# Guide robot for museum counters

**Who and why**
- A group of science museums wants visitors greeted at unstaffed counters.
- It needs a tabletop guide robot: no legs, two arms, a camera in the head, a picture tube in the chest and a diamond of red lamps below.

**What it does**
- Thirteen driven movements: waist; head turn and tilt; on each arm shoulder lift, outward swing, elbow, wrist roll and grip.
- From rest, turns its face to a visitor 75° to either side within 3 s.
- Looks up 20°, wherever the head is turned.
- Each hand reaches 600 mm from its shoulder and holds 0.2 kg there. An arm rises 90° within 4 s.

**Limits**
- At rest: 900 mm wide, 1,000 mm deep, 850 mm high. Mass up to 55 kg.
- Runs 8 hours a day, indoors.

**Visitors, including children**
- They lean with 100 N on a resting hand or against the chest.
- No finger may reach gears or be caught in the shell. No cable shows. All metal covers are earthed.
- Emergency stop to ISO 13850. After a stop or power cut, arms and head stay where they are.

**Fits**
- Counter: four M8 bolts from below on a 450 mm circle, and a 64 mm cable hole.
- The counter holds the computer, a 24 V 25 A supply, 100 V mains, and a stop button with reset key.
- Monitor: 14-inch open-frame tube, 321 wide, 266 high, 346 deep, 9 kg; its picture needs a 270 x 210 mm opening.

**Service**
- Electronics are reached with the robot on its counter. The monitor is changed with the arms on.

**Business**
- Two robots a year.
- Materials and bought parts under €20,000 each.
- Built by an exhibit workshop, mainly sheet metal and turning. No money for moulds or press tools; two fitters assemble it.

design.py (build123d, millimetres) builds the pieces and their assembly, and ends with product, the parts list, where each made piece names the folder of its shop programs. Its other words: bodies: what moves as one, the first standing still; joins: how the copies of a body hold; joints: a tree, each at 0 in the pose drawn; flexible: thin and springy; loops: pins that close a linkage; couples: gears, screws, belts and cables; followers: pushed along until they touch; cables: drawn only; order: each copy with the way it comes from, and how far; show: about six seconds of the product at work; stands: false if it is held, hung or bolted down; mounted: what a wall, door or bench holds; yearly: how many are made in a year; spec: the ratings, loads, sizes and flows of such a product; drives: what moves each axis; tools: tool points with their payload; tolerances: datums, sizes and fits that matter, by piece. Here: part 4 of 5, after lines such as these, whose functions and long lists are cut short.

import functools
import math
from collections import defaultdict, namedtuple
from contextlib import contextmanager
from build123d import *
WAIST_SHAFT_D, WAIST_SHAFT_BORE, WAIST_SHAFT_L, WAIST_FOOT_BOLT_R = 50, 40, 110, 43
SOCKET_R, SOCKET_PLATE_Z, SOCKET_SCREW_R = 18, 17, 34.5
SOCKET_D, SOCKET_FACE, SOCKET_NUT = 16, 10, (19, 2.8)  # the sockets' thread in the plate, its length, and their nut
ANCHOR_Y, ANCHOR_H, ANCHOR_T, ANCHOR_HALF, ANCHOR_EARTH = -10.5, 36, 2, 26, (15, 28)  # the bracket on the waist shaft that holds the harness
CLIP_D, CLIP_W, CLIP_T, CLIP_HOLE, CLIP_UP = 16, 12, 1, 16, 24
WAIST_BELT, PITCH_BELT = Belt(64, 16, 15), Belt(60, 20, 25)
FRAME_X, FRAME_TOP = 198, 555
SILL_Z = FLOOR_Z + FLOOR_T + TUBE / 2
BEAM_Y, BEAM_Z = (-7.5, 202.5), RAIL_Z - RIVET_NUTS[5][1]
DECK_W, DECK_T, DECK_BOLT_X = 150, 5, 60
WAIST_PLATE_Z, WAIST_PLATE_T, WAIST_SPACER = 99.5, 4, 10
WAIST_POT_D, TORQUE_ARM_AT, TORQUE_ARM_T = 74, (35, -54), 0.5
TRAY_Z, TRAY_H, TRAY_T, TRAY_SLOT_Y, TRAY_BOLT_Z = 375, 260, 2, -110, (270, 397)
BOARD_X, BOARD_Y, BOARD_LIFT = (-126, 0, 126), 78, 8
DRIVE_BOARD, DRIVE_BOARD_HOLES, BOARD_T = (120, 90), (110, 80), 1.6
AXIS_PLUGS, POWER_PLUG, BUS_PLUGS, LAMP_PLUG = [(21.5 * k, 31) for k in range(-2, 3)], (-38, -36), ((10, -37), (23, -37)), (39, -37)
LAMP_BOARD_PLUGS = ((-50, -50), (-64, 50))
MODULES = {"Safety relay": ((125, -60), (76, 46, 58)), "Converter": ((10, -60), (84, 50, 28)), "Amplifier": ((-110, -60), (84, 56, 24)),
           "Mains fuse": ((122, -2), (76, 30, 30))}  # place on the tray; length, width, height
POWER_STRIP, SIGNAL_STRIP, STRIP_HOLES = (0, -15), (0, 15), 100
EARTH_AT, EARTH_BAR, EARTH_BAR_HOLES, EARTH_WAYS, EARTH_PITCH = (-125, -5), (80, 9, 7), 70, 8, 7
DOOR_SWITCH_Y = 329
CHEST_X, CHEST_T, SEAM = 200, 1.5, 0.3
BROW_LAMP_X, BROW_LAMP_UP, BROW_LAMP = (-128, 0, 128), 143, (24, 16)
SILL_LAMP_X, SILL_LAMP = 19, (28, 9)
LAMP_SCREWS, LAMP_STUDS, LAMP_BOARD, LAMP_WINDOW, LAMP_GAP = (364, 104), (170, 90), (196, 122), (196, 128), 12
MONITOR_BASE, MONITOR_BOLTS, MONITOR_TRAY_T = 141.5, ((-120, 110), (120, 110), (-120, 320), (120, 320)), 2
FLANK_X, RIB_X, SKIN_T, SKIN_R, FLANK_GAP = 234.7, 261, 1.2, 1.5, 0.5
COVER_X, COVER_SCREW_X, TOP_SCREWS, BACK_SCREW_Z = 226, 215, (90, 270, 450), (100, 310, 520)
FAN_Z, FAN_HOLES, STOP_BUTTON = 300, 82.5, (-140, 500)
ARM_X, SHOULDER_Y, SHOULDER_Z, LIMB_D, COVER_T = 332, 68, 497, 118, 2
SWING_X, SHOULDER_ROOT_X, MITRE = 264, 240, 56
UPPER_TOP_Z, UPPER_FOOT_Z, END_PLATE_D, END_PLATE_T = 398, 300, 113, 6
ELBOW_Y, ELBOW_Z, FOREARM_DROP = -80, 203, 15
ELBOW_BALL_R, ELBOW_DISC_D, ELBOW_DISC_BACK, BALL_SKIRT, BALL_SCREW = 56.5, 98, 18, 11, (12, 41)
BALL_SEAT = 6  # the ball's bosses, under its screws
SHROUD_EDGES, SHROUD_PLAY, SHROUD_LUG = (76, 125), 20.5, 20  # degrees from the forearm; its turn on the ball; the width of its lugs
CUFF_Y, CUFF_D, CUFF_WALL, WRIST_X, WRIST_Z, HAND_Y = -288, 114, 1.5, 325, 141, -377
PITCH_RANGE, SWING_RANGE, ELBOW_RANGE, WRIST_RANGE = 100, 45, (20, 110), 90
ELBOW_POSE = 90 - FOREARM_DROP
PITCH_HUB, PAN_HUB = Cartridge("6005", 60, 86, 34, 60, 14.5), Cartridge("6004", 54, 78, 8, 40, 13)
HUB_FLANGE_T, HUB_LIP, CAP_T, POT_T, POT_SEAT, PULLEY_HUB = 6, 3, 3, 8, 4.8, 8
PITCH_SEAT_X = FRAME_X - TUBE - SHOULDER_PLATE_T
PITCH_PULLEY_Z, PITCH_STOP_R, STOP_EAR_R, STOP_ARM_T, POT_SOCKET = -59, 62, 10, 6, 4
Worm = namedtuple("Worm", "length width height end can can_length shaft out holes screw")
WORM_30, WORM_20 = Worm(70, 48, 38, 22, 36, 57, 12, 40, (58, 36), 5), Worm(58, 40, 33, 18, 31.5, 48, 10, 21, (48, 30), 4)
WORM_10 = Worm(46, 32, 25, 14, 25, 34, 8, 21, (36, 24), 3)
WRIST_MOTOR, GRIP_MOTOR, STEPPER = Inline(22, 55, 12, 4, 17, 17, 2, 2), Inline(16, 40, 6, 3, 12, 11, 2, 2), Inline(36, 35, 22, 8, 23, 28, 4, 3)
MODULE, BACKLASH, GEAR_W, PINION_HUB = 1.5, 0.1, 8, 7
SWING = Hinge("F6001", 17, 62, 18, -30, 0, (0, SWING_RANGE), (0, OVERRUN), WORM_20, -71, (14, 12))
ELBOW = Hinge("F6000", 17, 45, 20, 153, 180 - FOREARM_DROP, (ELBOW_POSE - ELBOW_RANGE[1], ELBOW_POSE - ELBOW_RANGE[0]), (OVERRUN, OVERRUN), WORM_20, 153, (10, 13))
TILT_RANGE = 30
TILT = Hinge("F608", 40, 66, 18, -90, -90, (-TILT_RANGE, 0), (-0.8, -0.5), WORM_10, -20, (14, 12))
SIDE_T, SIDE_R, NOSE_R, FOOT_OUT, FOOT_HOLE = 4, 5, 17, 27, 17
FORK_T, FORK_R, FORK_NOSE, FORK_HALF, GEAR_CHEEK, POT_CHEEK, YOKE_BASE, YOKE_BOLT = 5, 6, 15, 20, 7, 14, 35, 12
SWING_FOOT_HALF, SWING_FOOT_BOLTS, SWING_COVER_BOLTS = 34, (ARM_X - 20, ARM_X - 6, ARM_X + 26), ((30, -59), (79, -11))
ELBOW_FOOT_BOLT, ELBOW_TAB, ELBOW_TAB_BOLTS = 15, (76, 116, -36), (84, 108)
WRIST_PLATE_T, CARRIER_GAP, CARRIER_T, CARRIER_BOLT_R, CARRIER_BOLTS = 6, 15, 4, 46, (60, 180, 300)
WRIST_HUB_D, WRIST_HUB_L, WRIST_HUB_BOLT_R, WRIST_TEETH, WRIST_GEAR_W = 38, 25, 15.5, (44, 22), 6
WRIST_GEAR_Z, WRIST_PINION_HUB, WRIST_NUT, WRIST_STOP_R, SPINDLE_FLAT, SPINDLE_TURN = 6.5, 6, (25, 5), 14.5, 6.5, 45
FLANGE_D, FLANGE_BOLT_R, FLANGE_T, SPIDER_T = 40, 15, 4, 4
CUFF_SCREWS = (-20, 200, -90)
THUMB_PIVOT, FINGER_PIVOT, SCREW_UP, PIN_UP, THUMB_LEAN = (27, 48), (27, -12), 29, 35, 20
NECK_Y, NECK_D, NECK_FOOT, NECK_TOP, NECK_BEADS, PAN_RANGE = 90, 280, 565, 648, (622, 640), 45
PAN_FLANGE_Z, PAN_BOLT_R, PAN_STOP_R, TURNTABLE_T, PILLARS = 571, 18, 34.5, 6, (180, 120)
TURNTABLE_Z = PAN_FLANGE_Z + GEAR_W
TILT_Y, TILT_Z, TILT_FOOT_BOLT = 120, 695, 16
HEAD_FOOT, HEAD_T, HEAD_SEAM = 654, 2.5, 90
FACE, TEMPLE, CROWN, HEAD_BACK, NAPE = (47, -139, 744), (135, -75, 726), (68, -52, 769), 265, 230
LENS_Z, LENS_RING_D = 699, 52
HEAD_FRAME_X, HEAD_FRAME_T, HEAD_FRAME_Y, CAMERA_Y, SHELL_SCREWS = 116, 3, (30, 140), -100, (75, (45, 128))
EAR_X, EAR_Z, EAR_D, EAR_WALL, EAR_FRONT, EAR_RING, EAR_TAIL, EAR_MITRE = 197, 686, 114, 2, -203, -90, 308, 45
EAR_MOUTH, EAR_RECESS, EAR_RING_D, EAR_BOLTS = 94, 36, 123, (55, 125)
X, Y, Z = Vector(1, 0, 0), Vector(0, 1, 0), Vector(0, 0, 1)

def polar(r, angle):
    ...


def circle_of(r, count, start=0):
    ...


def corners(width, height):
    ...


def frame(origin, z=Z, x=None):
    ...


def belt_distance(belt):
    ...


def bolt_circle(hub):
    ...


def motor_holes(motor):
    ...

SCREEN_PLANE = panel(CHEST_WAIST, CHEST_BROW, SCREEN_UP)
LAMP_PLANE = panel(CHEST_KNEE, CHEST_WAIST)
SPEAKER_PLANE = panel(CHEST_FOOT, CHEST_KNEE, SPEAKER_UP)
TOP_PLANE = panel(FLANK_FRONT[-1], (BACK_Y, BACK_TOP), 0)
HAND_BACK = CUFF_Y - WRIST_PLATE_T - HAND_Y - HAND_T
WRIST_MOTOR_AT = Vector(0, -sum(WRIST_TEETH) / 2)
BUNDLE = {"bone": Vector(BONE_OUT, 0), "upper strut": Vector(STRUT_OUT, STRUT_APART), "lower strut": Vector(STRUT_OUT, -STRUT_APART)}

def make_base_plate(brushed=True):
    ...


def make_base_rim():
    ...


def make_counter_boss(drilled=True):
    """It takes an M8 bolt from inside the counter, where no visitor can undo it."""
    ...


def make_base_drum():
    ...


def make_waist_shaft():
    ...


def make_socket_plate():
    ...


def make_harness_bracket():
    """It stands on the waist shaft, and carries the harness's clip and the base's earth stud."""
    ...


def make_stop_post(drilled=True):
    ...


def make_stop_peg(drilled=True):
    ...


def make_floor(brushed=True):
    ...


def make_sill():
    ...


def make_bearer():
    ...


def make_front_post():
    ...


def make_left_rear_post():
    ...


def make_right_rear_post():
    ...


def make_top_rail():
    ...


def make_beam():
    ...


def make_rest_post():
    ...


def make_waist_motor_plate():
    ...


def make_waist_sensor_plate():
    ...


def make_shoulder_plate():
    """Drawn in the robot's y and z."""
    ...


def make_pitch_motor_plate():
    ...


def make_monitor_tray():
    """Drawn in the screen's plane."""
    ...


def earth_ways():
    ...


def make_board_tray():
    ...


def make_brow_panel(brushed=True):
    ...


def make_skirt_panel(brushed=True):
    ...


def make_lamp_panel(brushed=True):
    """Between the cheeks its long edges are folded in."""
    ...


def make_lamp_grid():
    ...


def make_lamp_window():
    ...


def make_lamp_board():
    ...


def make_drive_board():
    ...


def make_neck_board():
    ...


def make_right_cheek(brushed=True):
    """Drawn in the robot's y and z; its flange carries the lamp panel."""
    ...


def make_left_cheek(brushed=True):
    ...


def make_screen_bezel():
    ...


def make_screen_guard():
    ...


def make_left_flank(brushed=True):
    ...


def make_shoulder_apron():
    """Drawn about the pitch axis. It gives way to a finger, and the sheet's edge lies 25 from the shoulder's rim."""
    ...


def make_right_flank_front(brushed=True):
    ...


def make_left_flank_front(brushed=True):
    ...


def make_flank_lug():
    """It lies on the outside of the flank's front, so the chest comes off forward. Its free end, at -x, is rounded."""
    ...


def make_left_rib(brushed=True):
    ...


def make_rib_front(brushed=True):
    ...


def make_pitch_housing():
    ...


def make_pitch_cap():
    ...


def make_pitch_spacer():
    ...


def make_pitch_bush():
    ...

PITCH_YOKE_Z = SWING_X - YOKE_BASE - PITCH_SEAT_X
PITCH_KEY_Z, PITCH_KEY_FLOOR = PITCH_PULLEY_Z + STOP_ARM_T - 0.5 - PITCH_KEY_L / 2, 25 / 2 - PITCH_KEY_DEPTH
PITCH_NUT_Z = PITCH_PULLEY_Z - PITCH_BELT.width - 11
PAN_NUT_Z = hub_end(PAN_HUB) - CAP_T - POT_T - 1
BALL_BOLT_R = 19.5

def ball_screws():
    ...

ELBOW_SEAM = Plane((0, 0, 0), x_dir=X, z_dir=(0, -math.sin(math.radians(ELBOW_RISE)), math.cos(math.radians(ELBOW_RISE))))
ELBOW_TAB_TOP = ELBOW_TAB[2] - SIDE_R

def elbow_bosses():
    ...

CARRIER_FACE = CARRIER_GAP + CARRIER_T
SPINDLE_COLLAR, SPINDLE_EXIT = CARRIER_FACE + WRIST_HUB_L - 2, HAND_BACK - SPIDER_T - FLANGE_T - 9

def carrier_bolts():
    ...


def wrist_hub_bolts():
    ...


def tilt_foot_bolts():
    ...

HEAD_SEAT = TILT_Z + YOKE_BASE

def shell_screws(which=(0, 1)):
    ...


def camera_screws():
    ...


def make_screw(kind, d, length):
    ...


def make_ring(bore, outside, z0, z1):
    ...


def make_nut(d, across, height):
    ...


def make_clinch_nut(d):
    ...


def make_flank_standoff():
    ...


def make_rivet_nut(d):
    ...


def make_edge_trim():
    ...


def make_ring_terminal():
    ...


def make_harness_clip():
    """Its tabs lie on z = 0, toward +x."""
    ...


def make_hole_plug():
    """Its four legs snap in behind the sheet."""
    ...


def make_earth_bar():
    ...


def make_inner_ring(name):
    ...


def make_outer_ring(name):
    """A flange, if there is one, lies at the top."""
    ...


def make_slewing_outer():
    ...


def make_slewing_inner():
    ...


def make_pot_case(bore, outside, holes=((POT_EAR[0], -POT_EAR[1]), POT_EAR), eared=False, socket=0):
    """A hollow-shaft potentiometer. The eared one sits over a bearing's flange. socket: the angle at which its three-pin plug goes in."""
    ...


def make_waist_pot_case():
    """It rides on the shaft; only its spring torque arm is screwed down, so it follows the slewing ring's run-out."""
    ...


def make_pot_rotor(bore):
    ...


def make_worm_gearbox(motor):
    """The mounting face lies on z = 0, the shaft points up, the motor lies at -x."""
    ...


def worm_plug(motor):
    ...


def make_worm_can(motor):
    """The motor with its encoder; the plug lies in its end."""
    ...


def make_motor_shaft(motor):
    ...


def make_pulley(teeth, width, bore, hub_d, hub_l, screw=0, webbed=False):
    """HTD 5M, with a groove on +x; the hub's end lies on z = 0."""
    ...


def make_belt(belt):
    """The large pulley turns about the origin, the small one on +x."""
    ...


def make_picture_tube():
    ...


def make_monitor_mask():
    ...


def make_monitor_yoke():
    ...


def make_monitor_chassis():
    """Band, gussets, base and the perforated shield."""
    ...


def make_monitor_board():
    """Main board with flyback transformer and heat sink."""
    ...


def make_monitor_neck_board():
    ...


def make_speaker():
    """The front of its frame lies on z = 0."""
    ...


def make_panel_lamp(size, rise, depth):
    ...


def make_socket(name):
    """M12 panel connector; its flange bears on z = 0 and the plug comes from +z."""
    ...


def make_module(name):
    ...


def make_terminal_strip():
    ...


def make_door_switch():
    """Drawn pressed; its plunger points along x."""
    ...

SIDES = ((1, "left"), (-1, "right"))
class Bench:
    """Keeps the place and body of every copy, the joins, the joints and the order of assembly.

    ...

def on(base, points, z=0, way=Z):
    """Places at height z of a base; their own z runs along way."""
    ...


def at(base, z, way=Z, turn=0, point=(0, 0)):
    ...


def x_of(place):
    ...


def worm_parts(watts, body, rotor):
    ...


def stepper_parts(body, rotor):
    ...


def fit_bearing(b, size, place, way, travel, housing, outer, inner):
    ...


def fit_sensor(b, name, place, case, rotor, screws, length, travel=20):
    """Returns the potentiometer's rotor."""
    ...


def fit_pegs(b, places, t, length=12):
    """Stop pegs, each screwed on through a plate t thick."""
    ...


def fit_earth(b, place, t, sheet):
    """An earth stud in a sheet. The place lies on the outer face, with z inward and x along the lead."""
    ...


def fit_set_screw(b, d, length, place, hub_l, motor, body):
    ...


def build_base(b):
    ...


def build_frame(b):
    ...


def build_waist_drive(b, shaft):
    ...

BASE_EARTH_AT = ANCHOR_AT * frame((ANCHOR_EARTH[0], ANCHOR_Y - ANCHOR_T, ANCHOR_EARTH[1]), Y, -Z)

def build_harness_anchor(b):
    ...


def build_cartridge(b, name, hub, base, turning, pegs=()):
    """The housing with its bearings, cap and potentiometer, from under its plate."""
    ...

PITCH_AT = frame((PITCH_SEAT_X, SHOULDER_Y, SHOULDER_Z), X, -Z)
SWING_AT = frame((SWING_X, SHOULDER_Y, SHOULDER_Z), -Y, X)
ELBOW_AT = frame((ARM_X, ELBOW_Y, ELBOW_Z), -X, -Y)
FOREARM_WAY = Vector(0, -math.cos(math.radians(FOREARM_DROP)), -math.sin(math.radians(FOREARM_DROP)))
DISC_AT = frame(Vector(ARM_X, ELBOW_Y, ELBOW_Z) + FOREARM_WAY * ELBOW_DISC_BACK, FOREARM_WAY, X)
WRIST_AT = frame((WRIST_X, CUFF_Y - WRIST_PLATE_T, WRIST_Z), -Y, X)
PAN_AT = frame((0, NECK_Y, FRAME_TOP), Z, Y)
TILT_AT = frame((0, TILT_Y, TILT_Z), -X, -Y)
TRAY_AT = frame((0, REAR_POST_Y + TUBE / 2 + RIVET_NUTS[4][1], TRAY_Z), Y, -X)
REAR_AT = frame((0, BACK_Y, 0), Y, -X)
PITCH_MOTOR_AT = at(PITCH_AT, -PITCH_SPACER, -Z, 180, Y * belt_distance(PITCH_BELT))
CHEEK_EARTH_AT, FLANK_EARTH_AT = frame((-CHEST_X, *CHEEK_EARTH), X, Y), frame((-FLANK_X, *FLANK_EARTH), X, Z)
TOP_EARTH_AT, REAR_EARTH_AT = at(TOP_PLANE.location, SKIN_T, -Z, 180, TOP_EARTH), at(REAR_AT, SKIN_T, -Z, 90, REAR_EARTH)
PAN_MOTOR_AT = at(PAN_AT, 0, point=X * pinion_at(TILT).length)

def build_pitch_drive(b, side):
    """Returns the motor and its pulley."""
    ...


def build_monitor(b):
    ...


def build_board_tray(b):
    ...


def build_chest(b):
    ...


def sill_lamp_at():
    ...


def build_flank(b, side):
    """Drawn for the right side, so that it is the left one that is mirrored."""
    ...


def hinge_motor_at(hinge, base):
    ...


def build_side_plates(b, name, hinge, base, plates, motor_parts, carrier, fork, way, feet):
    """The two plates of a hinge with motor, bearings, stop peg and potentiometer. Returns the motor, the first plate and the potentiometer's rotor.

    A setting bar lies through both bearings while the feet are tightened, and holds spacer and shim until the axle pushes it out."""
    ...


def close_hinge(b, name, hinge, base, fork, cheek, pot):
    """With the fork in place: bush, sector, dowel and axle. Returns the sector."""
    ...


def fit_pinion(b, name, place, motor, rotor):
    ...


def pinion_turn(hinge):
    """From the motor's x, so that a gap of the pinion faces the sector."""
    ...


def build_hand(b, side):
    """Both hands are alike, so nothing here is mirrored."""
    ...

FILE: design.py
def build_wrist(b, side):
    forearm, hand, rotor = f"{side} forearm", f"{side} hand", f"{side} wrist rotor"
    b.body, hub_at, motor_at = forearm, at(WRIST_AT, CARRIER_FACE, Z, -30), at(WRIST_AT, CARRIER_FACE, -Z, 0, WRIST_MOTOR_AT)
    b.fit_all("Spacer 4x15", on(WRIST_AT, carrier_bolts()))
    with b.aside(f"{side} wrist", -Y, 40):
        housing = b.fit("Wrist housing", hub_at)
        fit_bearing(b, "6802", at(WRIST_AT, SPINDLE_COLLAR - 5), -1, 30, housing, forearm, hand)
        b.fit("Wrist spacer", at(WRIST_AT, CARRIER_FACE + 5), -1, 25, body=hand)
        fit_bearing(b, "6802", at(WRIST_AT, CARRIER_FACE), -1, 10, housing, forearm, hand)
        with b.aside(f"{side} wrist carrier", Y, 20):
            carrier = b.fit("Wrist carrier", at(WRIST_AT, CARRIER_GAP + CARRIER_T / 2), even="z")
            b.fit("Wrist stop pin", at(WRIST_AT, CARRIER_FACE, -Z, point=-Y * WRIST_STOP_R), travel=10, on=carrier)
        b.screws("button", 3, 10, on(WRIST_AT, wrist_hub_bolts(), CARRIER_GAP, -Z))
        pot = fit_sensor(b, "Wrist", at(hub_at, WRIST_HUB_L), forearm, hand, on(hub_at, circle_of(WRIST_HUB_BOLT_R, 3, 60), WRIST_HUB_L + POT_SEAT), 10)
        motor = b.unit([("Wrist motor", forearm), ("Wrist motor shaft", rotor)], motor_at, -1, 30)
        b.screws("cap", 2, 8, on(motor_at, motor_holes(WRIST_MOTOR), CARRIER_T))
        small = at(WRIST_AT, WRIST_GEAR_Z - WRIST_PINION_HUB, point=WRIST_MOTOR_AT)
        pinion_copy = b.fit("Wrist pinion", small, -1, 20, body=rotor)
        fit_set_screw(b, 3, 4, small, WRIST_PINION_HUB, WRIST_MOTOR, rotor)
        spindle = b.fit("Wrist spindle", at(WRIST_AT, 0, Z, SPINDLE_TURN), travel=60, on=pot, body=hand)
        b.fit("Cable bush", WRIST_AT * frame(polar(17.5 / 2, SPINDLE_TURN) + Z * SPINDLE_EXIT, polar(1, SPINDLE_TURN), Z), travel=8, on=spindle, join="glue", body=hand)
        b.fit("Wrist washer", at(WRIST_AT, WRIST_GEAR_Z + WRIST_GEAR_W), -1, 25, body=hand)
        gear = b.fit("Wrist gear", at(WRIST_AT, WRIST_GEAR_Z + WRIST_GEAR_W / 2), -1, 20, body=hand, even="z")
        b.fit("Wrist nut", at(WRIST_AT, WRIST_GEAR_Z, -Z), travel=10, body=hand)
    b.screws("cap", 4, 25, on(WRIST_AT, carrier_bolts(), CARRIER_FACE))
    b.fit("Wrist spider", at(WRIST_AT, HAND_BACK - SPIDER_T), travel=10, body=hand)
    b.screws("sunk", 3, 8, on(WRIST_AT, circle_of(FLANGE_BOLT_R, 4, 45), HAND_BACK), hand)
    b.fit("Cuff", at(WRIST_AT, -WRIST_PLATE_T, Z, 90), travel=100)
    b.screws("button", 3, 8, [WRIST_AT * frame(polar(CUFF_D / 2, a) - Z * (WRIST_PLATE_T / 2), polar(1, a), Z) for a in CUFF_SCREWS])
    b.hinge(f"{side} wrist", forearm, hand, WRIST_AT, range=[-WRIST_RANGE, WRIST_RANGE])
    b.hinge(rotor, forearm, rotor, at(WRIST_AT, 0, point=WRIST_MOTOR_AT))
    b.couples.append({"follows": rotor, "drive": f"{side} wrist", "ratio": -WRIST_TEETH[0] / WRIST_TEETH[1], "between": [pinion_copy, gear]})
    b.drive(f"{side} wrist", motor, 0.5, 60)
    build_hand(b, side)


def build_forearm(b, side):
    """Returns the cheek that carries the sector."""
    b.body = f"{side} forearm"
    with b.aside(f"{side} forearm", FOREARM_WAY, 80):
        disc = b.fit("Elbow disc", DISC_AT)
        cheeks = [b.fit(name, at(ELBOW_AT, z, Z, ELBOW.fork), -FOREARM_WAY, on=disc, join="weld")
                  for name, z in (("Elbow cheek", ELBOW.gap + GEAR_CHEEK), ("Elbow sensor cheek", -ELBOW.gap - POT_CHEEK - FORK_T))]
        tubes = [b.fit(name, at(DISC_AT, END_PLATE_T, Z, 90, BUNDLE[which]), on=disc, join="weld")
                 for name, which in (("Forearm tube", "bone"), ("Forearm upper strut", "upper strut"), ("Forearm lower strut", "lower strut"))]
        b.fit("Wrist plate", at(WRIST_AT, -WRIST_PLATE_T / 2), on=tubes, join="weld", even="z")
        build_wrist(b, side)
    return cheeks[0]


def build_arm(b, side, pitch_motor, pitch_pulley):
    shoulder, upper, forearm = f"{side} shoulder", f"{side} upper arm", f"{side} forearm"
    top, foot = Pos(ARM_X, SHOULDER_Y, UPPER_TOP_Z), Pos(ARM_X, SHOULDER_Y, UPPER_FOOT_Z)
    with b.aside(f"{side} arm", X, 260):
        b.body = upper
        plate = b.fit("Upper arm foot", at(foot, -END_PLATE_T))
        tubes = [b.fit("Upper arm tube" if which == "bone" else "Upper arm strut", at(foot, 0, point=p), on=plate, join="weld") for which, p in BUNDLE.items()]
        b.fit("Upper arm top", top, on=tubes, join="weld")

        feet = on(foot, corners(2 * (ELBOW.gap + FOOT_HOLE), 2 * ELBOW_FOOT_BOLT), -END_PLATE_T - SIDE_T, -Z)
        rotor = f"{side} elbow rotor"
        motor, side_plate_copy, pot = build_side_plates(b, "Elbow", ELBOW, ELBOW_AT, ("Elbow plate a", "Elbow plate b")[::b.side], worm_parts(20, upper, rotor), upper, forearm, -Z, feet)
        pinion_copy = fit_pinion(b, "Pinion 20", at(hinge_motor_at(ELBOW, ELBOW_AT), SIDE_T + 1, Z, pinion_turn(ELBOW)), WORM_20, rotor)
        sector_copy = close_hinge(b, "Elbow", ELBOW, ELBOW_AT, forearm, build_forearm(b, side), pot)
        b.hinge(f"{side} elbow", upper, forearm, ELBOW_AT, range=[v - ELBOW_POSE for v in ELBOW_RANGE], after={f"{side} pitch": 60})
        b.hinge(rotor, upper, rotor, hinge_motor_at(ELBOW, ELBOW_AT))
        b.couples.append({"follows": rotor, "drive": f"{side} elbow", "ratio": -ELBOW.teeth / ELBOW.pinion, "between": [pinion_copy, sector_copy]})
        b.drive(f"{side} elbow", motor, 9, 40)  # 4.4 N m through 45:20
        b.body = forearm
        for name, turn in zip(("Elbow ball a", "Elbow ball b")[::b.side], (270, 90)):
            ball_at = at(DISC_AT, -ELBOW_DISC_BACK, Z, turn)
            b.fit(name, ball_at, x_of(ball_at), 70)
        b.screws("button", 3, 12, on(DISC_AT, ball_screws(), END_PLATE_T + BALL_SEAT), sunk=10)
        ring, shroud_at = f"{side} elbow shroud", at(ELBOW_AT, 0, Z, -FOREARM_DROP)
        shroud = b.fit("Elbow shroud", shroud_at, Plane(shroud_at).y_dir, 120, body=ring, even="z")
        b.hinge(ring, forearm, ring, ELBOW_AT, range=[-SHROUD_PLAY, SHROUD_PLAY])
        b.followers.append({"joint": ring, "between": [shroud, side_plate_copy], "pushed": True})
        b.body, centre = upper, Pos(ARM_X, ELBOW_Y, ELBOW_Z)
        seam = centre * ELBOW_SEAM.location
        with b.aside(f"{side} elbow top cover", ELBOW_SEAM.z_dir, 60):
            cover = b.fit("Elbow top cover", centre, even="x")
            b.fit_all("Insert M4", on(seam, elbow_bosses(), ELBOW_TAB_TOP, -Z), on=cover)
        b.fit("Elbow under cover", centre, -ELBOW_SEAM.z_dir, 80, even="x")
        b.screws("cap", 4, 16, on(seam, elbow_bosses(), ELBOW_TAB_TOP - SIDE_T - 4, -Z))

        feet = on(top, [(x - ARM_X, k * (SWING.gap + FOOT_HOLE)) for x in SWING_FOOT_BOLTS for k in (-1, 1)], END_PLATE_T + SIDE_T)
        rotor = f"{side} swing rotor"
        motor, _, pot = build_side_plates(b, "Swing", SWING, SWING_AT, ("Swing plate a", "Swing plate b")[::b.side], worm_parts(20, upper, rotor), upper, shoulder,
                                          x_of(hinge_motor_at(SWING, SWING_AT)), feet)
        for place, way in zip(on(SWING_AT, SWING_COVER_BOLTS, -SWING.gap), (-X, X)):
            b.fit("Spacer 4x34", place, way, 60)
        pinion_copy = fit_pinion(b, "Pinion 18", at(hinge_motor_at(SWING, SWING_AT), SIDE_T + 1, Z, pinion_turn(SWING)), WORM_20, rotor)
        b.body = shoulder
        with b.aside(f"{side} pitch shaft", -X, 60):
            b.fit("Pitch shaft", PITCH_AT)
            fork = b.fit("Shoulder yoke", SWING_AT, X)
            b.screws("cap", 5, 12, on(PITCH_AT, corners(2 * YOKE_BOLT, 2 * YOKE_BOLT), PITCH_YOKE_Z + FORK_T))
        sector_copy = close_hinge(b, "Swing", SWING, SWING_AT, shoulder, fork, pot)
        b.fit("Shoulder ball", at(PITCH_AT, SWING_X - PITCH_SEAT_X), -1, 220)
        b.screws("button", 3, 8, on(PITCH_AT, circle_of(BALL_BOLT_R, 2), PITCH_YOKE_Z - 11, -Z))
        b.hinge(f"{side} swing", shoulder, upper, SWING_AT, range=[0, SWING_RANGE])
        b.hinge(rotor, upper, rotor, hinge_motor_at(SWING, SWING_AT))
        b.couples.append({"follows": rotor, "drive": f"{side} swing", "ratio": SWING.teeth / SWING.pinion, "between": [pinion_copy, sector_copy]})
        b.drive(f"{side} swing", motor, 14, 26)  # 4.4 N m through 62:18
        b.body = upper
        with b.aside(f"{side} shoulder front cover", -Y, 80):
            cover = b.fit(f"{side.capitalize()} shoulder front", SWING_AT)
            b.fit_all("Insert M4", on(SWING_AT, SWING_COVER_BOLTS, SWING.gap + SIDE_T, -Z), on=cover)
        b.fit(f"{side.capitalize()} shoulder back", SWING_AT, Y, 80)
        b.screws("cap", 4, 55, on(SWING_AT, SWING_COVER_BOLTS, -SWING.gap - SIDE_T - 6, -Z))

    b.body, inward = shoulder, [X * -50, Z * 150]
    b.fit("Pitch key", PITCH_AT * frame((-PITCH_KEY_FLOOR, 0, PITCH_KEY_Z), -X, Z), Z, 150)
    b.fit("Stop arm", at(PITCH_AT, PITCH_PULLEY_Z + STOP_ARM_T / 2), [X * -55, Z * 150], even="z")
    wheel = b.fit("Pitch pulley", at(PITCH_AT, PITCH_NUT_Z, Z, 180), inward)
    b.fit("Pitch nut", at(PITCH_AT, PITCH_NUT_Z, -Z), [X * -15, Z * 150])
    belt = b.copy("Pitch belt", at(PITCH_AT, PITCH_PULLEY_Z - 2.5 - PITCH_BELT.width / 2, Z, 90), "torso")
    b.put([belt], in_place="wound")  # an endless belt, laid over both pulleys and tightened by the motor plate's slots
    b.hinge(f"{side} pitch", "torso", shoulder, at(PITCH_AT, 0, -Z), range=[0, PITCH_RANGE])  # past 90 degrees the controller holds the pan at 0, or a hood would touch the elbow
    b.hinge(f"{side} pitch rotor", "torso", f"{side} pitch rotor", PITCH_MOTOR_AT)
    b.couples.append({"follows": f"{side} pitch rotor", "drive": f"{side} pitch", "between": [pitch_pulley, wheel], "belt": belt})
    b.drive(f"{side} pitch", pitch_motor, 18, 30, 29)  # the motor gives 6.7 N m, 19 after the belt; its bridge limits the peak


def build_neck(b):
    b.body, gear_z = "torso", PAN_FLANGE_Z - FRAME_TOP
    bolts = [(k * DECK_BOLT_X, y) for y in BEAM_Y for k in (-1, 1)]
    with b.aside("deck", Z, 100):
        b.fit("Deck", PAN_AT)
        build_cartridge(b, "Pan", PAN_HUB, PAN_AT, "neck")
        fit_pegs(b, on(PAN_AT, [-X * PAN_STOP_R], DECK_T), DECK_T + HUB_FLANGE_T, 20)
        motor_at = at(PAN_MOTOR_AT, 0, Z, 180)
        motor = b.unit(stepper_parts("torso", "pan rotor"), motor_at, -1, turn=180 / TILT.pinion - 180)
        b.screws("button", 3, 10, on(motor_at, motor_holes(STEPPER), DECK_T))
        pinion_copy = fit_pinion(b, "Neck pinion", at(PAN_MOTOR_AT, gear_z - PINION_HUB - 1.5, Z, 180 / TILT.pinion), STEPPER, "pan rotor")
        b.body = "neck"
        b.fit("Pan shaft", PAN_AT, travel=100)
        b.fit("Pan nut", at(PAN_AT, PAN_NUT_Z, -Z), travel=15)
        gear = b.fit("Pan gear", at(PAN_AT, gear_z))
    b.screws("cap", 5, 18, on(Location(), bolts, FRAME_TOP + DECK_T), "torso")
    b.fit("Turntable", Pos(0, NECK_Y, TURNTABLE_Z))
    b.screws("cap", 5, 20, on(PAN_AT, circle_of(PAN_BOLT_R, 4, 45), gear_z + GEAR_W + TURNTABLE_T))
    b.hinge("pan", "torso", "neck", PAN_AT, range=[-PAN_RANGE, PAN_RANGE])
    b.hinge("pan rotor", "torso", "pan rotor", PAN_MOTOR_AT)
    b.couples.append({"follows": "pan rotor", "drive": "pan", "ratio": -TILT.teeth / TILT.pinion, "between": [pinion_copy, gear]})
    b.drive("pan", motor, 1.5, 45)


def build_covers(b):
    b.body = "torso"
    with b.aside("top cover", TOP_PLANE.z_dir, 40):
        fit_earth(b, TOP_EARTH_AT, SKIN_T, b.fit("Top cover", TOP_PLANE.location))
    b.screws("button", 4, 8, on(TOP_PLANE.location, [(k * COVER_SCREW_X, s) for k in (-1, 1) for s in TOP_SCREWS], SKIN_T), lock=False)
    fan_bolts = [p + Y * FAN_Z for p in corners(FAN_HOLES, FAN_HOLES)]
    with b.aside("rear cover", Y, 80):
        fit_earth(b, REAR_EARTH_AT, SKIN_T, b.fit("Rear cover", REAR_AT))
        b.fit("Fan", at(REAR_AT, 0, -Z, point=Y * FAN_Z))
        b.screws("button", 4, 30, on(REAR_AT, fan_bolts, SKIN_T))
        b.fit_all("Nut M4", on(REAR_AT, fan_bolts, -25, -Z))
        b.unit([("Stop button body", None), ("Stop button head", None)], at(REAR_AT, SKIN_T, point=STOP_BUTTON), travel=60)
        b.fit("Stop button nut", at(REAR_AT, 0, -Z, point=STOP_BUTTON), travel=60)
    b.screws("button", 4, 8, on(REAR_AT, [(k * COVER_SCREW_X, z) for k in (-1, 1) for z in BACK_SCREW_Z], SKIN_T), lock=False)


def build_head(b):
    table, top = Pos(0, NECK_Y, TURNTABLE_Z + TURNTABLE_T), HEAD_SEAT + HEAD_FRAME_T
    motor, _, pot = build_side_plates(b, "Tilt", TILT, TILT_AT, ("Tilt plate", "Tilt plate"), worm_parts(10, "neck", "tilt rotor"), "neck", "head", Z, on(table, tilt_foot_bolts(), SIDE_T))
    pinion_copy = fit_pinion(b, "Neck pinion", at(hinge_motor_at(TILT, TILT_AT), SIDE_T + 1, Z, pinion_turn(TILT)), WORM_10, "tilt rotor")
    b.body = "head"
    fork = b.fit("Head yoke", at(TILT_AT, 0, Z, TILT.fork), Z, 60)
    sector_copy = close_hinge(b, "Tilt", TILT, TILT_AT, "head", fork, pot)
    b.fit("Neck drum", Pos(0, NECK_Y, NECK_FOOT), travel=180, body="neck")
    b.screws("cap", 4, 10, on(table, corners(*PILLARS), 4), "neck")
    with b.aside("head", Z, 100):
        head_frame = b.fit("Head frame", frame((0, TILT_Y, top), -Z, -Y))
        b.fit_all("Clinch nut M4", on(Location(), shell_screws(), HEAD_SEAT, -Z), on=head_frame)
        b.fit_all("Cable bush", [frame((k * (HEAD_FRAME_X - HEAD_FRAME_T), HEAD_SEAM, EAR_Z), X * -k) for k in (-1, 1)], travel=10, on=head_frame, join="glue")
        camera = frame((0, CAMERA_Y, LENS_Z), -Y, X)
        b.fit("Camera", camera)
        b.fit("Camera lens", camera)
        b.screws("cap", 3, 6, on(camera, camera_screws(), -HEAD_FRAME_T, -Z))
        for b.side, side in ((1, "left"), (-1, "right")):
            saddle_at = frame((EAR_X, sum(EAR_BOLTS) / 2, EAR_Z), -X, Y)
            bolts = [(y - sum(EAR_BOLTS) / 2, 0) for y in EAR_BOLTS]
            with b.aside(f"{side} ear", X, 30):
                tube = b.fit(f"{side.capitalize()} ear tube", frame((EAR_X, EAR_RING, EAR_Z), Y, -Z))
                saddle = b.fit("Ear saddle", saddle_at, on=tube, join="glue")
                b.fit_all("Insert M4", on(saddle_at, bolts, EAR_X - HEAD_FRAME_X), on=saddle)
                hood_at = frame((EAR_X, EAR_FRONT, EAR_Z), Y, -Z)
                with b.aside(f"{side} hood", -Y, 30):
                    hood = b.fit("Ear hood", hood_at)
                    b.fit("Microphone", at(hood_at, EAR_RECESS + COVER_T), travel=100, on=hood, join="glue")
                b.joins.append([hood, tube, "glue"])
                slant = math.radians(EAR_MITRE)
                b.fit("Ear cap", frame((EAR_X, EAR_TAIL, EAR_Z), (0, math.cos(slant), -math.sin(slant)), (0, math.sin(slant), math.cos(slant))), on=tube, join="glue")
            b.screws("cap", 4, 10, on(saddle_at, bolts, EAR_X - HEAD_FRAME_X + HEAD_FRAME_T))
        b.side = 1
    b.screws("button", 4, 8, on(Pos(0, TILT_Y, top), corners(2 * YOKE_BOLT, 2 * YOKE_BOLT)))
    with b.aside("face", -Y, 320):
        shell = b.fit("Head front", Location())
        b.fit("Lens ring", frame((0, FACE[1], LENS_Z), -Y, X), -1, 260, on=shell, join="glue")
    b.fit("Head back", Location(), Y, 200)
    b.screws("cap", 4, 10, on(Location(), shell_screws(), top + 4))
    b.hinge("tilt", "neck", "head", TILT_AT, range=[0, TILT_RANGE])  # past 22 degrees the controller holds the pan at 0, or a tube would touch the top cover
    b.hinge("tilt rotor", "neck", "tilt rotor", hinge_motor_at(TILT, TILT_AT))
    b.couples.append({"follows": "tilt rotor", "drive": "tilt", "ratio": -TILT.teeth / TILT.pinion, "between": [pinion_copy, sector_copy]})
    b.drive("tilt", motor, 3, 30)  # the motor gives 1.7 N m at its bridge's limit, 6 through 66:18; its worm holds the head without current


def build_robot():
    b = Bench()
    shaft = build_base(b)
    build_frame(b)
    build_waist_drive(b, shaft)
    build_harness_anchor(b)
    pitch = {}
    for b.side, side in SIDES:
        pitch[side] = build_pitch_drive(b, side)
    b.side = 1
    build_monitor(b)
    build_board_tray(b)
    build_chest(b)
    for b.side, side in SIDES:
        b.body = "torso"
        build_flank(b, side)
        build_arm(b, side, *pitch[side])
    b.side = 1
    build_neck(b)
    build_covers(b)
    build_head(b)
    return b


ROBOT = build_robot()


# ---------------------------------------------------------------- cables

CABLES = []
POWER, SIGNAL, MAINS, EARTH = "black rubber", "grey plastic", "white plastic", "green plastic"


def via(body, base, *points):
    """Corners of a cable's way, given in a base on the left side."""
    return [(body, Vector(ROBOT.point((base * Pos(Vector(p))).position))) for p in points]


def torso(*points):
    return via("torso", Location(), *points)


def cable(d, finish, *legs):
    """A cable along straight runs; each corner is rounded to a little over three diameters."""
    way = [stop for leg in legs for stop in leg]
    runs = [(b - a).normalized() for (_, a), (_, b) in zip(way, way[1:])]
    through = [(*way[0], runs[0])]
    for (body, corner), before, after in zip(way[1:], runs, runs[1:]):
        back = 3.3 * d * math.tan(math.radians(before.get_angle(after)) / 2)
        through += [(body, corner - before * back, before), (body, corner + after * back, after)] if back > 1 else [(body, corner, (before + after).normalized())]
    through.append((*way[-1], runs[-1]))
    CABLES.append({"d": d, "finish": finish, "through": [[body, [round(v, 2) for v in p], [round(v, 3) for v in heading]] for body, p, heading in through]})


def tray(*points):
    """Corners on the board tray, which are never mirrored."""
    return [("torso", (TRAY_AT * Pos(Vector(p))).position) for p in points]


def rising(point, height):
    """From a terminal on the tray straight out to a height."""
    return tray(point, (point.X, point.Y, height))


def jumper(d, finish, start, end, height):
    cable(d, finish, rising(start, height), rising(end, height)[::-1])


def plug(board, point):
    """Board 0 drives the left arm, 1 the waist and neck, 2 the right arm."""
    return Vector(BOARD_X[board] + point[0], BOARD_Y + point[1], BOARD_LIFT + BOARD_T)


def terminal(name, k):
    (x, y), (_, width, _) = MODULES[name]
    return Vector(x + 7.5 * k, y + width / 2 - 4.5, TRAY_T + 14)


def strip(which, k, row):
    return Vector(which[0] + 10 * k - 55, which[1] + 6 * row, TRAY_T + 15.5)


def earth(k):
    return Vector(EARTH_AT) + earth_ways()[k] + Z * (TRAY_T + EARTH_BAR[2] + 3)


def earth_stud(body, place, t, out):
    return via(body, place, (18 + out, 0, t + 2.5), (18, 0, t + 2.5))


def over_tray(board, k, z):
    """From an axis plug to the height z, above the tray."""
    start = plug(board, AXIS_PLUGS[k])
    return rising(start, 34) + tray((start.X, z - TRAY_Z, 34))


def through_slot(start, x, height):
    """From a terminal forward through the tray's slot, which it passes at the robot's x."""
    return rising(start, height) + tray((-x, TRAY_SLOT_Y, height))


def motor_socket(body, place, motor, out):
    """Into the end of a worm gear motor's encoder."""
    return via(body, place, worm_plug(motor) - X * out, worm_plug(motor) + X * 2)


def wire_supply():
    slot = TRAY_Z + TRAY_SLOT_Y
    feeds = ((6, MAINS, (3, -3.4), -32, terminal("Mains fuse", -4), 70), (8, POWER, (0, 3.9), -6, strip(POWER_STRIP, 6, -1), 76),
             (4, SIGNAL, (-5.8, 1.2), -20, terminal("Safety relay", 3), 80), (6, SIGNAL, (-3, -3.4), 12, strip(SIGNAL_STRIP, 4, -1), 66))
    for socket, (d, finish, lane, x, end, height) in zip(circle_of(SOCKET_R, 4), feeds):  # the clip holds them fast; they twist above it
        held = Vector(lane) + Y * (ANCHOR_Y + CLIP_T + CLIP_D / 2)
        cable(d, finish, via("base", Location(), socket + Z * (SOCKET_PLATE_Z + 14), socket + Z * (SOCKET_PLATE_Z + 21), socket * 0.5 + Z * 62, held + Z * 105, held + Z * 142),
              torso(held + Z * 182, (x, 130, 135), (x, 185, slot)), through_slot(end, x, height)[::-1])
    cable(3, EARTH, via("base", Location(), (SOCKET_R + 1, -4, SOCKET_PLATE_Z + 14), (SOCKET_R + 1, -4, SOCKET_PLATE_Z + 20), (ANCHOR_EARTH[0], -7, 48)), earth_stud("base", BASE_EARTH_AT, ANCHOR_T, 28))
    monitor = SCREEN_PLANE.location
    for x, start, finish, height in ((-15, terminal("Mains fuse", -2), MAINS, 66), (15, strip(SIGNAL_STRIP, 2, -1), SIGNAL, 50)):
        cable(5, finish, through_slot(start, 3 * x, height), torso((3 * x, 205, slot)), via("torso", monitor, (x, 17 - MONITOR_BASE, -410), (x, 17 - MONITOR_BASE, -368)))
    jumper(3, EARTH, terminal("Mains fuse", -3), earth(7), 58)
    jumper(8, POWER, strip(POWER_STRIP, 7, 1), terminal("Safety relay", -4), 86)
    jumper(4, POWER, strip(POWER_STRIP, 9, -1), terminal("Converter", -3), 44)
    jumper(3, POWER, terminal("Converter", -4), terminal("Amplifier", 4), 38)
    jumper(3, POWER, terminal("Converter", 3), strip(SIGNAL_STRIP, 11, -1), 40)
    jumper(3, SIGNAL, strip(SIGNAL_STRIP, 0, -1), terminal("Amplifier", 2), 42)
    for board in range(3):
        jumper(6, POWER, terminal("Safety relay", board - 2), plug(board, POWER_PLUG), 84 - 7 * board)
        jumper(3, SIGNAL, plug(board - 1, BUS_PLUGS[1]) if board else strip(SIGNAL_STRIP, 6, 1), plug(board, BUS_PLUGS[0]), 36)
    cable(3, POWER, rising(terminal("Converter", 4), 50), via("torso", REAR_AT, (40, FAN_Z + 75, -65), (36, FAN_Z + 75, -12), (36, FAN_Z + 46, -12)))
    cable(4, POWER, rising(terminal("Safety relay", 2), 92), tray((STOP_BUTTON[0], 60, 92), (STOP_BUTTON[0], 85, 45)), via("torso", REAR_AT, (*STOP_BUTTON, -70), (*STOP_BUTTON, SKIN_T - 47)))
    cable(3, POWER, rising(terminal("Safety relay", 4), 72), torso((-155, 312, 200), (167, 280, 140), (167, 280, SILL_Z), (167, DOOR_SWITCH_Y - 26, SILL_Z)))


def wire_earth():
    """A lead to every cover, each from a way of its own."""
    cable(3, EARTH, rising(earth(0), 80), earth_stud("torso", REAR_EARTH_AT, SKIN_T, 28))
    cable(3, EARTH, rising(earth(1), 80), earth_stud("torso", TOP_EARTH_AT, SKIN_T, 27))
    for side, k in ((1, 5), (-1, 2)):
        down = through_slot(earth(k + 1), -80 * side, 44) + torso((-80 * side, 190, TRAY_Z + TRAY_SLOT_Y), (-80 * side, 135, 140), (-80 * side, -150, 160))
        ROBOT.side = side
        cable(3, EARTH, rising(earth(k), 80), earth_stud("torso", FLANK_EARTH_AT, SKIN_T, 28))
        cable(3, EARTH, down, earth_stud("torso", CHEEK_EARTH_AT, CHEST_T, 28))
        ROBOT.side = 1


def wire_chest():
    screen, lamps, back = SCREEN_PLANE.location, LAMP_PLANE.location, -CHEST_T - 3 - LAMP_GAP - BOARD_T
    forward = lambda x: torso((x, 190, TRAY_Z + TRAY_SLOT_Y), (x, 135, 140), (x, -150, 150))
    cable(3, SIGNAL, through_slot(terminal("Amplifier", 0), 62, 38), forward(62), via("torso", SPEAKER_PLANE.location, (30, -10, -70), (18, -10, -CHEST_T - 37)))
    cable(3, POWER, through_slot(plug(1, LAMP_PLUG), -62, 42), forward(-62), via("torso", lamps, (*LAMP_BOARD_PLUGS[0], -50), (*LAMP_BOARD_PLUGS[0], back)))
    out = via("torso", lamps, (*LAMP_BOARD_PLUGS[1], back), (*LAMP_BOARD_PLUGS[1], -40))
    cable(3, POWER, out, via("torso", sill_lamp_at(), (0, 0, -22), (0, 0, -5)))
    behind = [via("torso", screen, (x - 5, BROW_LAMP_UP, -32), (x - 5, BROW_LAMP_UP, -18)) for x in BROW_LAMP_X]
    cable(3, POWER, out, via("torso", screen, (-180, -125, -32), (-180, BROW_LAMP_UP, -32)), behind[0])
    for x, following in zip(BROW_LAMP_X, behind[1:]):
        cable(3, POWER, via("torso", screen, (x + 5, BROW_LAMP_UP, -18), (x + 5, BROW_LAMP_UP, -32)), following)


def wire_waist_and_neck():
    down = over_tray(1, 0, 515) + torso((80, 222, 515), (80, 222, 240))
    cable(4, POWER, down, motor_socket("torso", frame((belt_distance(WAIST_BELT), 0, WAIST_PLATE_Z + WAIST_PLATE_T), -Z, -Y), WORM_20, 40))
    cable(2, SIGNAL, down, torso((60, 135, 125), (0, 100, 107.5), (0, WAIST_POT_D / 2 + POT_SOCKET - 2, 107.5)))
    for k, x in ((1, 4), (2, -4)):
        cable(3, POWER, over_tray(1, k, 515), torso((x, 222, 515), (x, 212, 490), (x, 178, 490)))
    cable(2, SIGNAL, over_tray(1, 1, 515), torso((27, 222, 515), (40, 175, 501), (40, 115, 501), (55, NECK_Y + 15, 501), (55, NECK_Y, 501), (31, NECK_Y, 501)))
    lanes = circle_of(3.6, 6)

    def up_neck(k):
        x, y = lanes[k].X, NECK_Y + lanes[k].Y
        return torso((x * 3, 215, 455), (x, y, 455), (x, y, 480)) + via("neck", Location(), (x, y, 595))

    cable(3, POWER, over_tray(1, 3, 515), torso((-35, 222, 515)), up_neck(0)[:-1], via("neck", Location(), (lanes[0].X, NECK_Y, 596), (3, 22, 596)),
          motor_socket("neck", hinge_motor_at(TILT, TILT_AT), WORM_10, 24))
    cable(2, SIGNAL, over_tray(1, 3, 515), torso((-35, 222, 515)), up_neck(5), via("neck", Location(), (48, 84, 612), (48, TILT_Y, 640), (48, TILT_Y, TILT_Z - 28)))
    rise = lambda start, x: through_slot(start, x, 56) + torso((x, 222, TRAY_Z + TRAY_SLOT_Y))
    cable(3, SIGNAL, rise(strip(SIGNAL_STRIP, 9, -1), 28), up_neck(4), via("head", Location(), (0, 88, 640), (0, 60, 715), (0, 0, 715), (0, -50, LENS_Z), (0, CAMERA_Y, LENS_Z)))
    for k, lane in ((1, 2), (-1, 3)):
        cable(3, SIGNAL, rise(terminal("Amplifier", k - 3), 100 + 5 * k), up_neck(lane),
              via("head", Location(), (k * 6, 90, 640), (k * 30, 74, EAR_Z), (k * 90, HEAD_SEAM, EAR_Z), (k * EAR_X, HEAD_SEAM, EAR_Z), (k * EAR_X, EAR_FRONT + EAR_RECESS + COVER_T + 4.5, EAR_Z)))


def wire_arm(side):
    board = 0 if ROBOT.side > 0 else 2
    shoulder, upper, forearm, hand = (f"{side} {part}" for part in ("shoulder", "upper arm", "forearm", "hand"))
    start = over_tray(board, 0, 515)
    cable(4, POWER, start, torso((108, 274, 515), (108, 222, 515), (108, 222, 335)), motor_socket("torso", PITCH_MOTOR_AT, WORM_30, 40))
    cable(2, SIGNAL, over_tray(board, 0, 521), torso((114, 240, 521), (114, 140, 521), (119, SHOULDER_Y + 24, 550), (119, SHOULDER_Y, 550), (119, SHOULDER_Y, SHOULDER_Z + 34)))

    def to_shoulder(k):
        """Through the pitch shaft and over the swing axle; then the four lie side by side."""
        dy, dz, across = 2.6 * (-1, -1, 1, 1)[k], 2.6 * (-1, 1, 1, -1)[k], (7.5, 2.5, -2.5, -7.5)[k]
        return (over_tray(board, k + 1, 513) + torso((52 - 5 * k, 225, 513), (48 - 4 * k, SHOULDER_Y + dy, SHOULDER_Z + dz))
                + via(shoulder, SWING_AT, (-100, dz, -dy), (-25, dz, -dy)) + via(upper, SWING_AT, (0, 16, across)))

    def down_arm(k):
        across = (7.5, 2.5, -2.5, -7.5)[k]
        return to_shoulder(k) + via(upper, SWING_AT, (66, 3, across), (101, -99, across))

    def to_elbow(k):
        return down_arm(k) + via(upper, SWING_AT, (102, -135, (0, 2.5, -2.5, -7.5)[k])) + via(upper, ELBOW_AT, (-148 - 4 * (k > 1), 110, (0, 0, -2.3, -6.9)[k]))

    def to_wrist(k):
        across = (2.3, -2.3)[k - 2] - 2
        return (to_elbow(k) + via(upper, ELBOW_AT, (-158, 55, across), (-40, -5, across)) + via(forearm, at(ELBOW_AT, 0, Z, -FOREARM_DROP), (-15, -9.5, across), (60, -9.5, across)))

    cable(4, POWER, down_arm(0), via(upper, SWING_AT, (96, -122, 16), (72, -178, 23.5)), motor_socket(upper, hinge_motor_at(SWING, SWING_AT), WORM_20, 52))
    cable(2, SIGNAL, to_shoulder(3)[:-1], via(upper, SWING_AT, (0, 16, -7.5), (30, 22, -14), (44, 8, -25), (44, -25, -25)), via(upper, SWING_AT, polar(28, SWING.toward) - Z * 25))
    cable(4, POWER, to_elbow(1), motor_socket(upper, hinge_motor_at(ELBOW, ELBOW_AT), WORM_20, 16))
    cable(2, SIGNAL, to_elbow(1), via(upper, ELBOW_AT, (-148, 86, 0), (-100, 78, -8), (-75, 66, -10), (-66, 64, -25), polar(45, ELBOW.toward) - Z * 25, polar(28, ELBOW.toward) - Z * 25))
    carrier = via(forearm, WRIST_AT, (36, -4, -40), (36, -4, 24))
    cable(4, POWER, to_wrist(2), carrier, via(forearm, WRIST_AT, (13.5, -34, 44), (13, WRIST_MOTOR_AT.Y, CARRIER_FACE + WRIST_MOTOR.length - 8)))
    cable(2, SIGNAL, to_wrist(2), carrier, via(forearm, WRIST_AT, polar(38, -30) + Z * 48, polar(21.5, -30) + Z * 48))
    cable(3, POWER, to_wrist(3), via(forearm, WRIST_AT, (0, 0, -40)),
          via(hand, WRIST_AT, polar(-1.5, SPINDLE_TURN) + Z * 10, polar(-2.5, SPINDLE_TURN) + Z * 63, polar(44, SPINDLE_TURN) + Z * 63, (26, SCREW_UP + 8.5, 44), (4, SCREW_UP + 8.5, 44)))


wire_supply()
wire_earth()
wire_chest()
wire_waist_and_neck()
for ROBOT.side, name in SIDES:
    wire_arm(name)
ROBOT.side = 1


# ---------------------------------------------------------------- the product

SHEET, BAR, EXTRUSION = "aluminium 5052-H32", "aluminium 6061-T6", "aluminium 6063-T6"
STEEL, BRASS, NYLON, ACRYLIC = "steel C45", "brass C360", "PA12", "acrylic"
BLUE, BLUE_PLASTIC, SILVER, RIM_GREY, DECK_GREY = "#4050d0 paint", "#4050d0 plastic", "#c8c4c4 paint", "#a8b0c0 paint", "#80848c paint"
SLEWING_RING = "ball slewing ring 250 x 170 x 22, aluminium, wire races"
WORM_MOTOR = "self-locking worm gear motor 24 V {} W, 200:1, 15 rpm, keyed shaft, with encoder"
TILT_MOTOR = "self-locking worm gear motor 24 V 10 W, 150:1, 20 rpm, with encoder"
STEPPER_MOTOR = "NEMA 17 stepper motor 0.8 A with planetary gearbox 13.7:1"
WRIST_GEAR_MOTOR = "planetary gear motor 22 mm, 24 V 3 W, 150:1, with encoder"
GRIP_GEAR_MOTOR = "planetary gear motor 16 mm, 24 V 2 W, 450 rpm, with encoder"
POTENTIOMETER = "hollow-shaft potentiometer 10k, bore {}"
MONITOR = "open-frame 14-inch colour CRT monitor, 100 V 60 W, fused and insulated"
M12_SOCKET = "circular connector M12 {}, panel, rear mount M16x1.5"
STOP_SWITCH = "emergency stop button 22 mm, latching, two break contacts"
COARSE = {2: 0.4, 3: 0.5, 4: 0.7, 5: 0.8, 6: 1, 8: 1.25}


def made(name, material, finish, threads=None):
    return {"folder": name.lower().replace(" ", "_"), "material": material, "finish": finish, **({"threads": threads} if threads else {})}


def bought(what, material, finish, grams, threads=None):
    return {"bought": what, "material": material, "finish": finish, "grams": grams, **({"threads": threads} if threads else {})}


def threads(d, places, depth, male=False, pitch=None):
    """Threads that run down the z of each place."""
    return [{"male": male, "d": d, "pitch": pitch or COARSE[d], "from": ROBOT.point(p.position), "to": ROBOT.point((p * Pos(0, 0, -depth)).position)} for p in places]

def motor_threads(motor):
    return threads(motor.screw, [Pos(p) for p in motor_holes(motor)], 2 * motor.screw + (not isinstance(motor, Worm)))


def socket_thread():
    return threads(SOCKET_D, [Pos(0, 0, SOCKET_FACE)], SOCKET_FACE, male=True, pitch=1.5)


def pose(seconds, waist, pan, tilt, left, right):
    arms = {f"{side} {joint}": value for side, values in (("left", left), ("right", right)) for joint, value in zip(("pitch", "swing", "elbow", "wrist", "grip"), values)}
    return {"move": {"waist": waist, "pan": pan, "tilt": tilt, **arms}, "seconds": seconds}


def copies(name, piece):
    return [place * piece for place in ROBOT.places[name]]


if __name__ == "__main__":
    assembly = Compound(children=[
        *copies("Base plate", make_base_plate()),  # Base plate
        *copies("Base rim", make_base_rim()),  # Base rim
        *copies("Waist shaft", make_waist_shaft()),  # Waist shaft
        *copies("Socket plate", make_socket_plate()),  # Socket plate
        *copies("Mains socket", make_socket("Mains socket")),  # Mains socket
        *copies("Power socket", make_socket("Power socket")),  # Power socket
        *copies("Stop socket", make_socket("Stop socket")),  # Stop socket
        *copies("Data socket", make_socket("Data socket")),  # Data socket
        *copies("Socket nut", make_nut(SOCKET_D, *SOCKET_NUT)),  # Socket nut
        *copies("Cap screw M3x8, thread lock", make_screw("cap", 3, 8)),  # Cap screw M3x8, thread lock
        *copies("Sunk screw M5x16, thread lock", make_screw("sunk", 5, 16)),  # Sunk screw M5x16, thread lock
        *copies("Base drum", make_base_drum()),  # Base drum
        *copies("Counter boss", make_counter_boss()),  # Counter boss
        *copies("Stop post", make_stop_post()),  # Stop post
        *copies("Sunk screw M6x16, thread lock", make_screw("sunk", 6, 16)),  # Sunk screw M6x16, thread lock
        *copies("Slewing outer ring", make_slewing_outer()),  # Slewing outer ring
        *copies("Slewing inner ring", make_slewing_inner()),  # Slewing inner ring
        *copies("Cap screw M6x25, thread lock", make_screw("cap", 6, 25)),  # Cap screw M6x25, thread lock
        *copies("Floor", make_floor()),  # Floor
        *copies("Sill", make_sill()),  # Sill
        *copies("Front post", make_front_post()),  # Front post
        *copies("Left rear post", make_left_rear_post()),  # Left rear post
        *copies("Top rail", make_top_rail()),  # Top rail
        *copies("Rest post", make_rest_post()),  # Rest post
        *copies("Rivet nut M4", make_rivet_nut(4)),  # Rivet nut M4
        *copies("Right rear post", make_right_rear_post()),  # Right rear post
        *copies("Bearer", make_bearer()),  # Bearer
        *copies("Beam", make_beam()),  # Beam
        *copies("Rivet nut M5", make_rivet_nut(5)),  # Rivet nut M5
        *copies("Stop peg", make_stop_peg()),  # Stop peg
        *copies("Cap screw M5x12, thread lock", make_screw("cap", 5, 12)),  # Cap screw M5x12, thread lock
        *copies("Cap screw M6x16, thread lock", make_screw("cap", 6, 16)),  # Cap screw M6x16, thread lock
        *copies("Door switch", make_door_switch()),  # Door switch
        *copies("Cap screw M3x12, thread lock", make_screw("cap", 3, 12)),  # Cap screw M3x12, thread lock
        *copies("Waist pulley", make_pulley(WAIST_BELT.large, WAIST_BELT.width, WAIST_SHAFT_D, 70, PULLEY_HUB, 6)),  # Waist pulley
        *copies("Set screw M6x12, thread lock", make_screw("set", 6, 12)),  # Set screw M6x12, thread lock
        *copies("Spacer 4x10", make_ring(4.2, 8, 0, 10)),  # Spacer 4x10
        *copies("Waist motor plate", make_waist_motor_plate()),  # Waist motor plate
        *copies("Worm gearbox 20 W", make_worm_gearbox(WORM_20)),  # Worm gearbox 20 W
        *copies("Worm motor 20 W", make_worm_can(WORM_20)),  # Worm motor 20 W
        *copies("Worm shaft 20 W", make_motor_shaft(WORM_20)),  # Worm shaft 20 W
        *copies("Cap screw M4x10, thread lock", make_screw("cap", 4, 10)),  # Cap screw M4x10, thread lock
        *copies("Waist motor pulley", make_pulley(WAIST_BELT.small, WAIST_BELT.width, WORM_20.shaft, 20, PULLEY_HUB, 4)),  # Waist motor pulley
        *copies("Set screw M4x5, thread lock", make_screw("set", 4, 5)),  # Set screw M4x5, thread lock
        *copies("Waist belt", make_belt(WAIST_BELT)),  # Waist belt
        *copies("Waist sensor plate", make_waist_sensor_plate()),  # Waist sensor plate
        *copies("Cap screw M4x25, thread lock", make_screw("cap", 4, 25)),  # Cap screw M4x25, thread lock
        *copies("Harness bracket", make_harness_bracket()),  # Harness bracket
        *copies("Harness clip", make_harness_clip()),  # Harness clip
        *copies("Waist potentiometer", make_waist_pot_case()),  # Waist potentiometer
        *copies("Waist potentiometer rotor", make_pot_rotor(WAIST_SHAFT_D - 0.03)),  # Waist potentiometer rotor
        *copies("Shoulder plate", make_shoulder_plate()),  # Shoulder plate
        *copies("Pitch housing", make_pitch_housing()),  # Pitch housing
        *copies("Bearing 6005 outer ring", make_outer_ring("6005")),  # Bearing 6005 outer ring
        *copies("Bearing 6005 inner ring", make_inner_ring("6005")),  # Bearing 6005 inner ring
        *copies("Pitch spacer", make_pitch_spacer()),  # Pitch spacer
        *copies("Pitch cap", make_pitch_cap()),  # Pitch cap
        *copies("Pitch potentiometer", make_pot_case(30, 64, circle_of(bolt_circle(PITCH_HUB), 3, 60), socket=180)),  # Pitch potentiometer
        *copies("Pitch potentiometer rotor", make_pot_rotor(30)),  # Pitch potentiometer rotor
        *copies("Cap screw M3x16, thread lock", make_screw("cap", 3, 16)),  # Cap screw M3x16, thread lock
        *copies("Pitch bush", make_pitch_bush()),  # Pitch bush
        *copies("Spacer 5x40", make_ring(5.2, 10, 0, 40)),  # Spacer 5x40
        *copies("Pitch motor plate", make_pitch_motor_plate()),  # Pitch motor plate
        *copies("Worm gearbox 30 W", make_worm_gearbox(WORM_30)),  # Worm gearbox 30 W
        *copies("Worm motor 30 W", make_worm_can(WORM_30)),  # Worm motor 30 W
        *copies("Worm shaft 30 W", make_motor_shaft(WORM_30)),  # Worm shaft 30 W
        *copies("Pitch motor pulley", make_pulley(PITCH_BELT.small, PITCH_BELT.width, WORM_30.shaft, 22, PULLEY_HUB, 4)),  # Pitch motor pulley
        *copies("Cap screw M5x50, thread lock", make_screw("cap", 5, 50)),  # Cap screw M5x50, thread lock
        *copies("Cap screw M5x8, thread lock", make_screw("cap", 5, 8)),  # Cap screw M5x8, thread lock
        *copies("Monitor tray", make_monitor_tray()),  # Monitor tray
        *copies("Clinch nut M5", make_clinch_nut(5)),  # Clinch nut M5
        *copies("Monitor chassis", make_monitor_chassis()),  # Monitor chassis
        *copies("Picture tube", make_picture_tube()),  # Picture tube
        *copies("Monitor mask", make_monitor_mask()),  # Monitor mask
        *copies("Deflection yoke", make_monitor_yoke()),  # Deflection yoke
        *copies("Monitor main board", make_monitor_board()),  # Monitor main board
        *copies("Monitor neck board", make_monitor_neck_board()),  # Monitor neck board
        *copies("Board tray", make_board_tray()),  # Board tray
        *copies("Clinch nut M3", make_clinch_nut(3)),  # Clinch nut M3
        *copies("Edge trim", make_edge_trim()),  # Edge trim
        *copies("Board standoff", make_ring(3, 4.2, 0, BOARD_LIFT)),  # Board standoff
        *copies("Drive board", make_drive_board()),  # Drive board
        *copies("Neck board", make_neck_board()),  # Neck board
        *copies("Cap screw M3x6, thread lock", make_screw("cap", 3, 6)),  # Cap screw M3x6, thread lock
        *copies("Safety relay", make_module("Safety relay")),  # Safety relay
        *copies("Converter", make_module("Converter")),  # Converter
        *copies("Amplifier", make_module("Amplifier")),  # Amplifier
        *copies("Mains fuse", make_module("Mains fuse")),  # Mains fuse
        *copies("Terminal strip", make_terminal_strip()),  # Terminal strip
        *copies("Cap screw M3x10, thread lock", make_screw("cap", 3, 10)),  # Cap screw M3x10, thread lock
        *copies("Clinch nut M4", make_clinch_nut(4)),  # Clinch nut M4
        *copies("Earth bar", make_earth_bar()),  # Earth bar
        *copies("Earth terminal", make_ring_terminal()),  # Earth terminal
        *copies("Cap screw M4x12, thread lock", make_screw("cap", 4, 12)),  # Cap screw M4x12, thread lock
        *copies("Left cheek", make_left_cheek()),  # Left cheek
        *copies("Stud M4x10", make_ring(0, 4, 0, 10)),  # Stud M4x10
        *copies("Nut M4", make_nut(4, 7, 3.2)),  # Nut M4
        *copies("Right cheek", make_right_cheek()),  # Right cheek
        *copies("Brow panel", make_brow_panel()),  # Brow panel
        *copies("Skirt panel", make_skirt_panel()),  # Skirt panel
        *copies("Stud M3x10", make_ring(0, 3, 0, 10)),  # Stud M3x10
        *copies("Brow lamp", make_panel_lamp(BROW_LAMP, 4, 18)),  # Brow lamp
        *copies("Screen bezel", make_screen_bezel()),  # Screen bezel
        *copies("Screen guard", make_screen_guard()),  # Screen guard
        *copies("Sill lamp", make_panel_lamp(SILL_LAMP, 2.5, 5)),  # Sill lamp
        *copies("Nut M3", make_nut(3, 5.5, 2.4)),  # Nut M3
        *copies("Speaker", make_speaker()),  # Speaker
        *copies("Lamp panel", make_lamp_panel()),  # Lamp panel
        *copies("Stud M3x25", make_ring(0, 3, 0, 25)),  # Stud M3x25
        *copies("Lamp window", make_lamp_window()),  # Lamp window
        *copies("Lamp grid", make_lamp_grid()),  # Lamp grid
        *copies("Spacer 3x12", make_ring(3.2, 6, 0, 12)),  # Spacer 3x12
        *copies("Lamp board", make_lamp_board()),  # Lamp board
        *copies("Button screw M5x8", make_screw("button", 5, 8)),  # Button screw M5x8
        *copies("Button screw M4x12", make_screw("button", 4, 12)),  # Button screw M4x12
        *copies("Flank standoff", make_flank_standoff()),  # Flank standoff
        *copies("Left flank", make_left_flank()),  # Left flank
        *copies("Left flank front", make_left_flank_front()),  # Left flank front
        *copies("Right flank front", make_right_flank_front()),  # Right flank front
        *copies("Flank lug", make_flank_lug()),  # Flank lug
        *copies("Left rib", make_left_rib()),  # Left rib
        *copies("Rib front", make_rib_front()),  # Rib front
        *copies("Shoulder apron", make_shoulder_apron()),  # Shoulder apron
        *copies("Hole plug", make_hole_plug()),  # Hole plug
        *copies("Button screw M4x8", make_screw("button", 4, 8)),  # Button screw M4x8
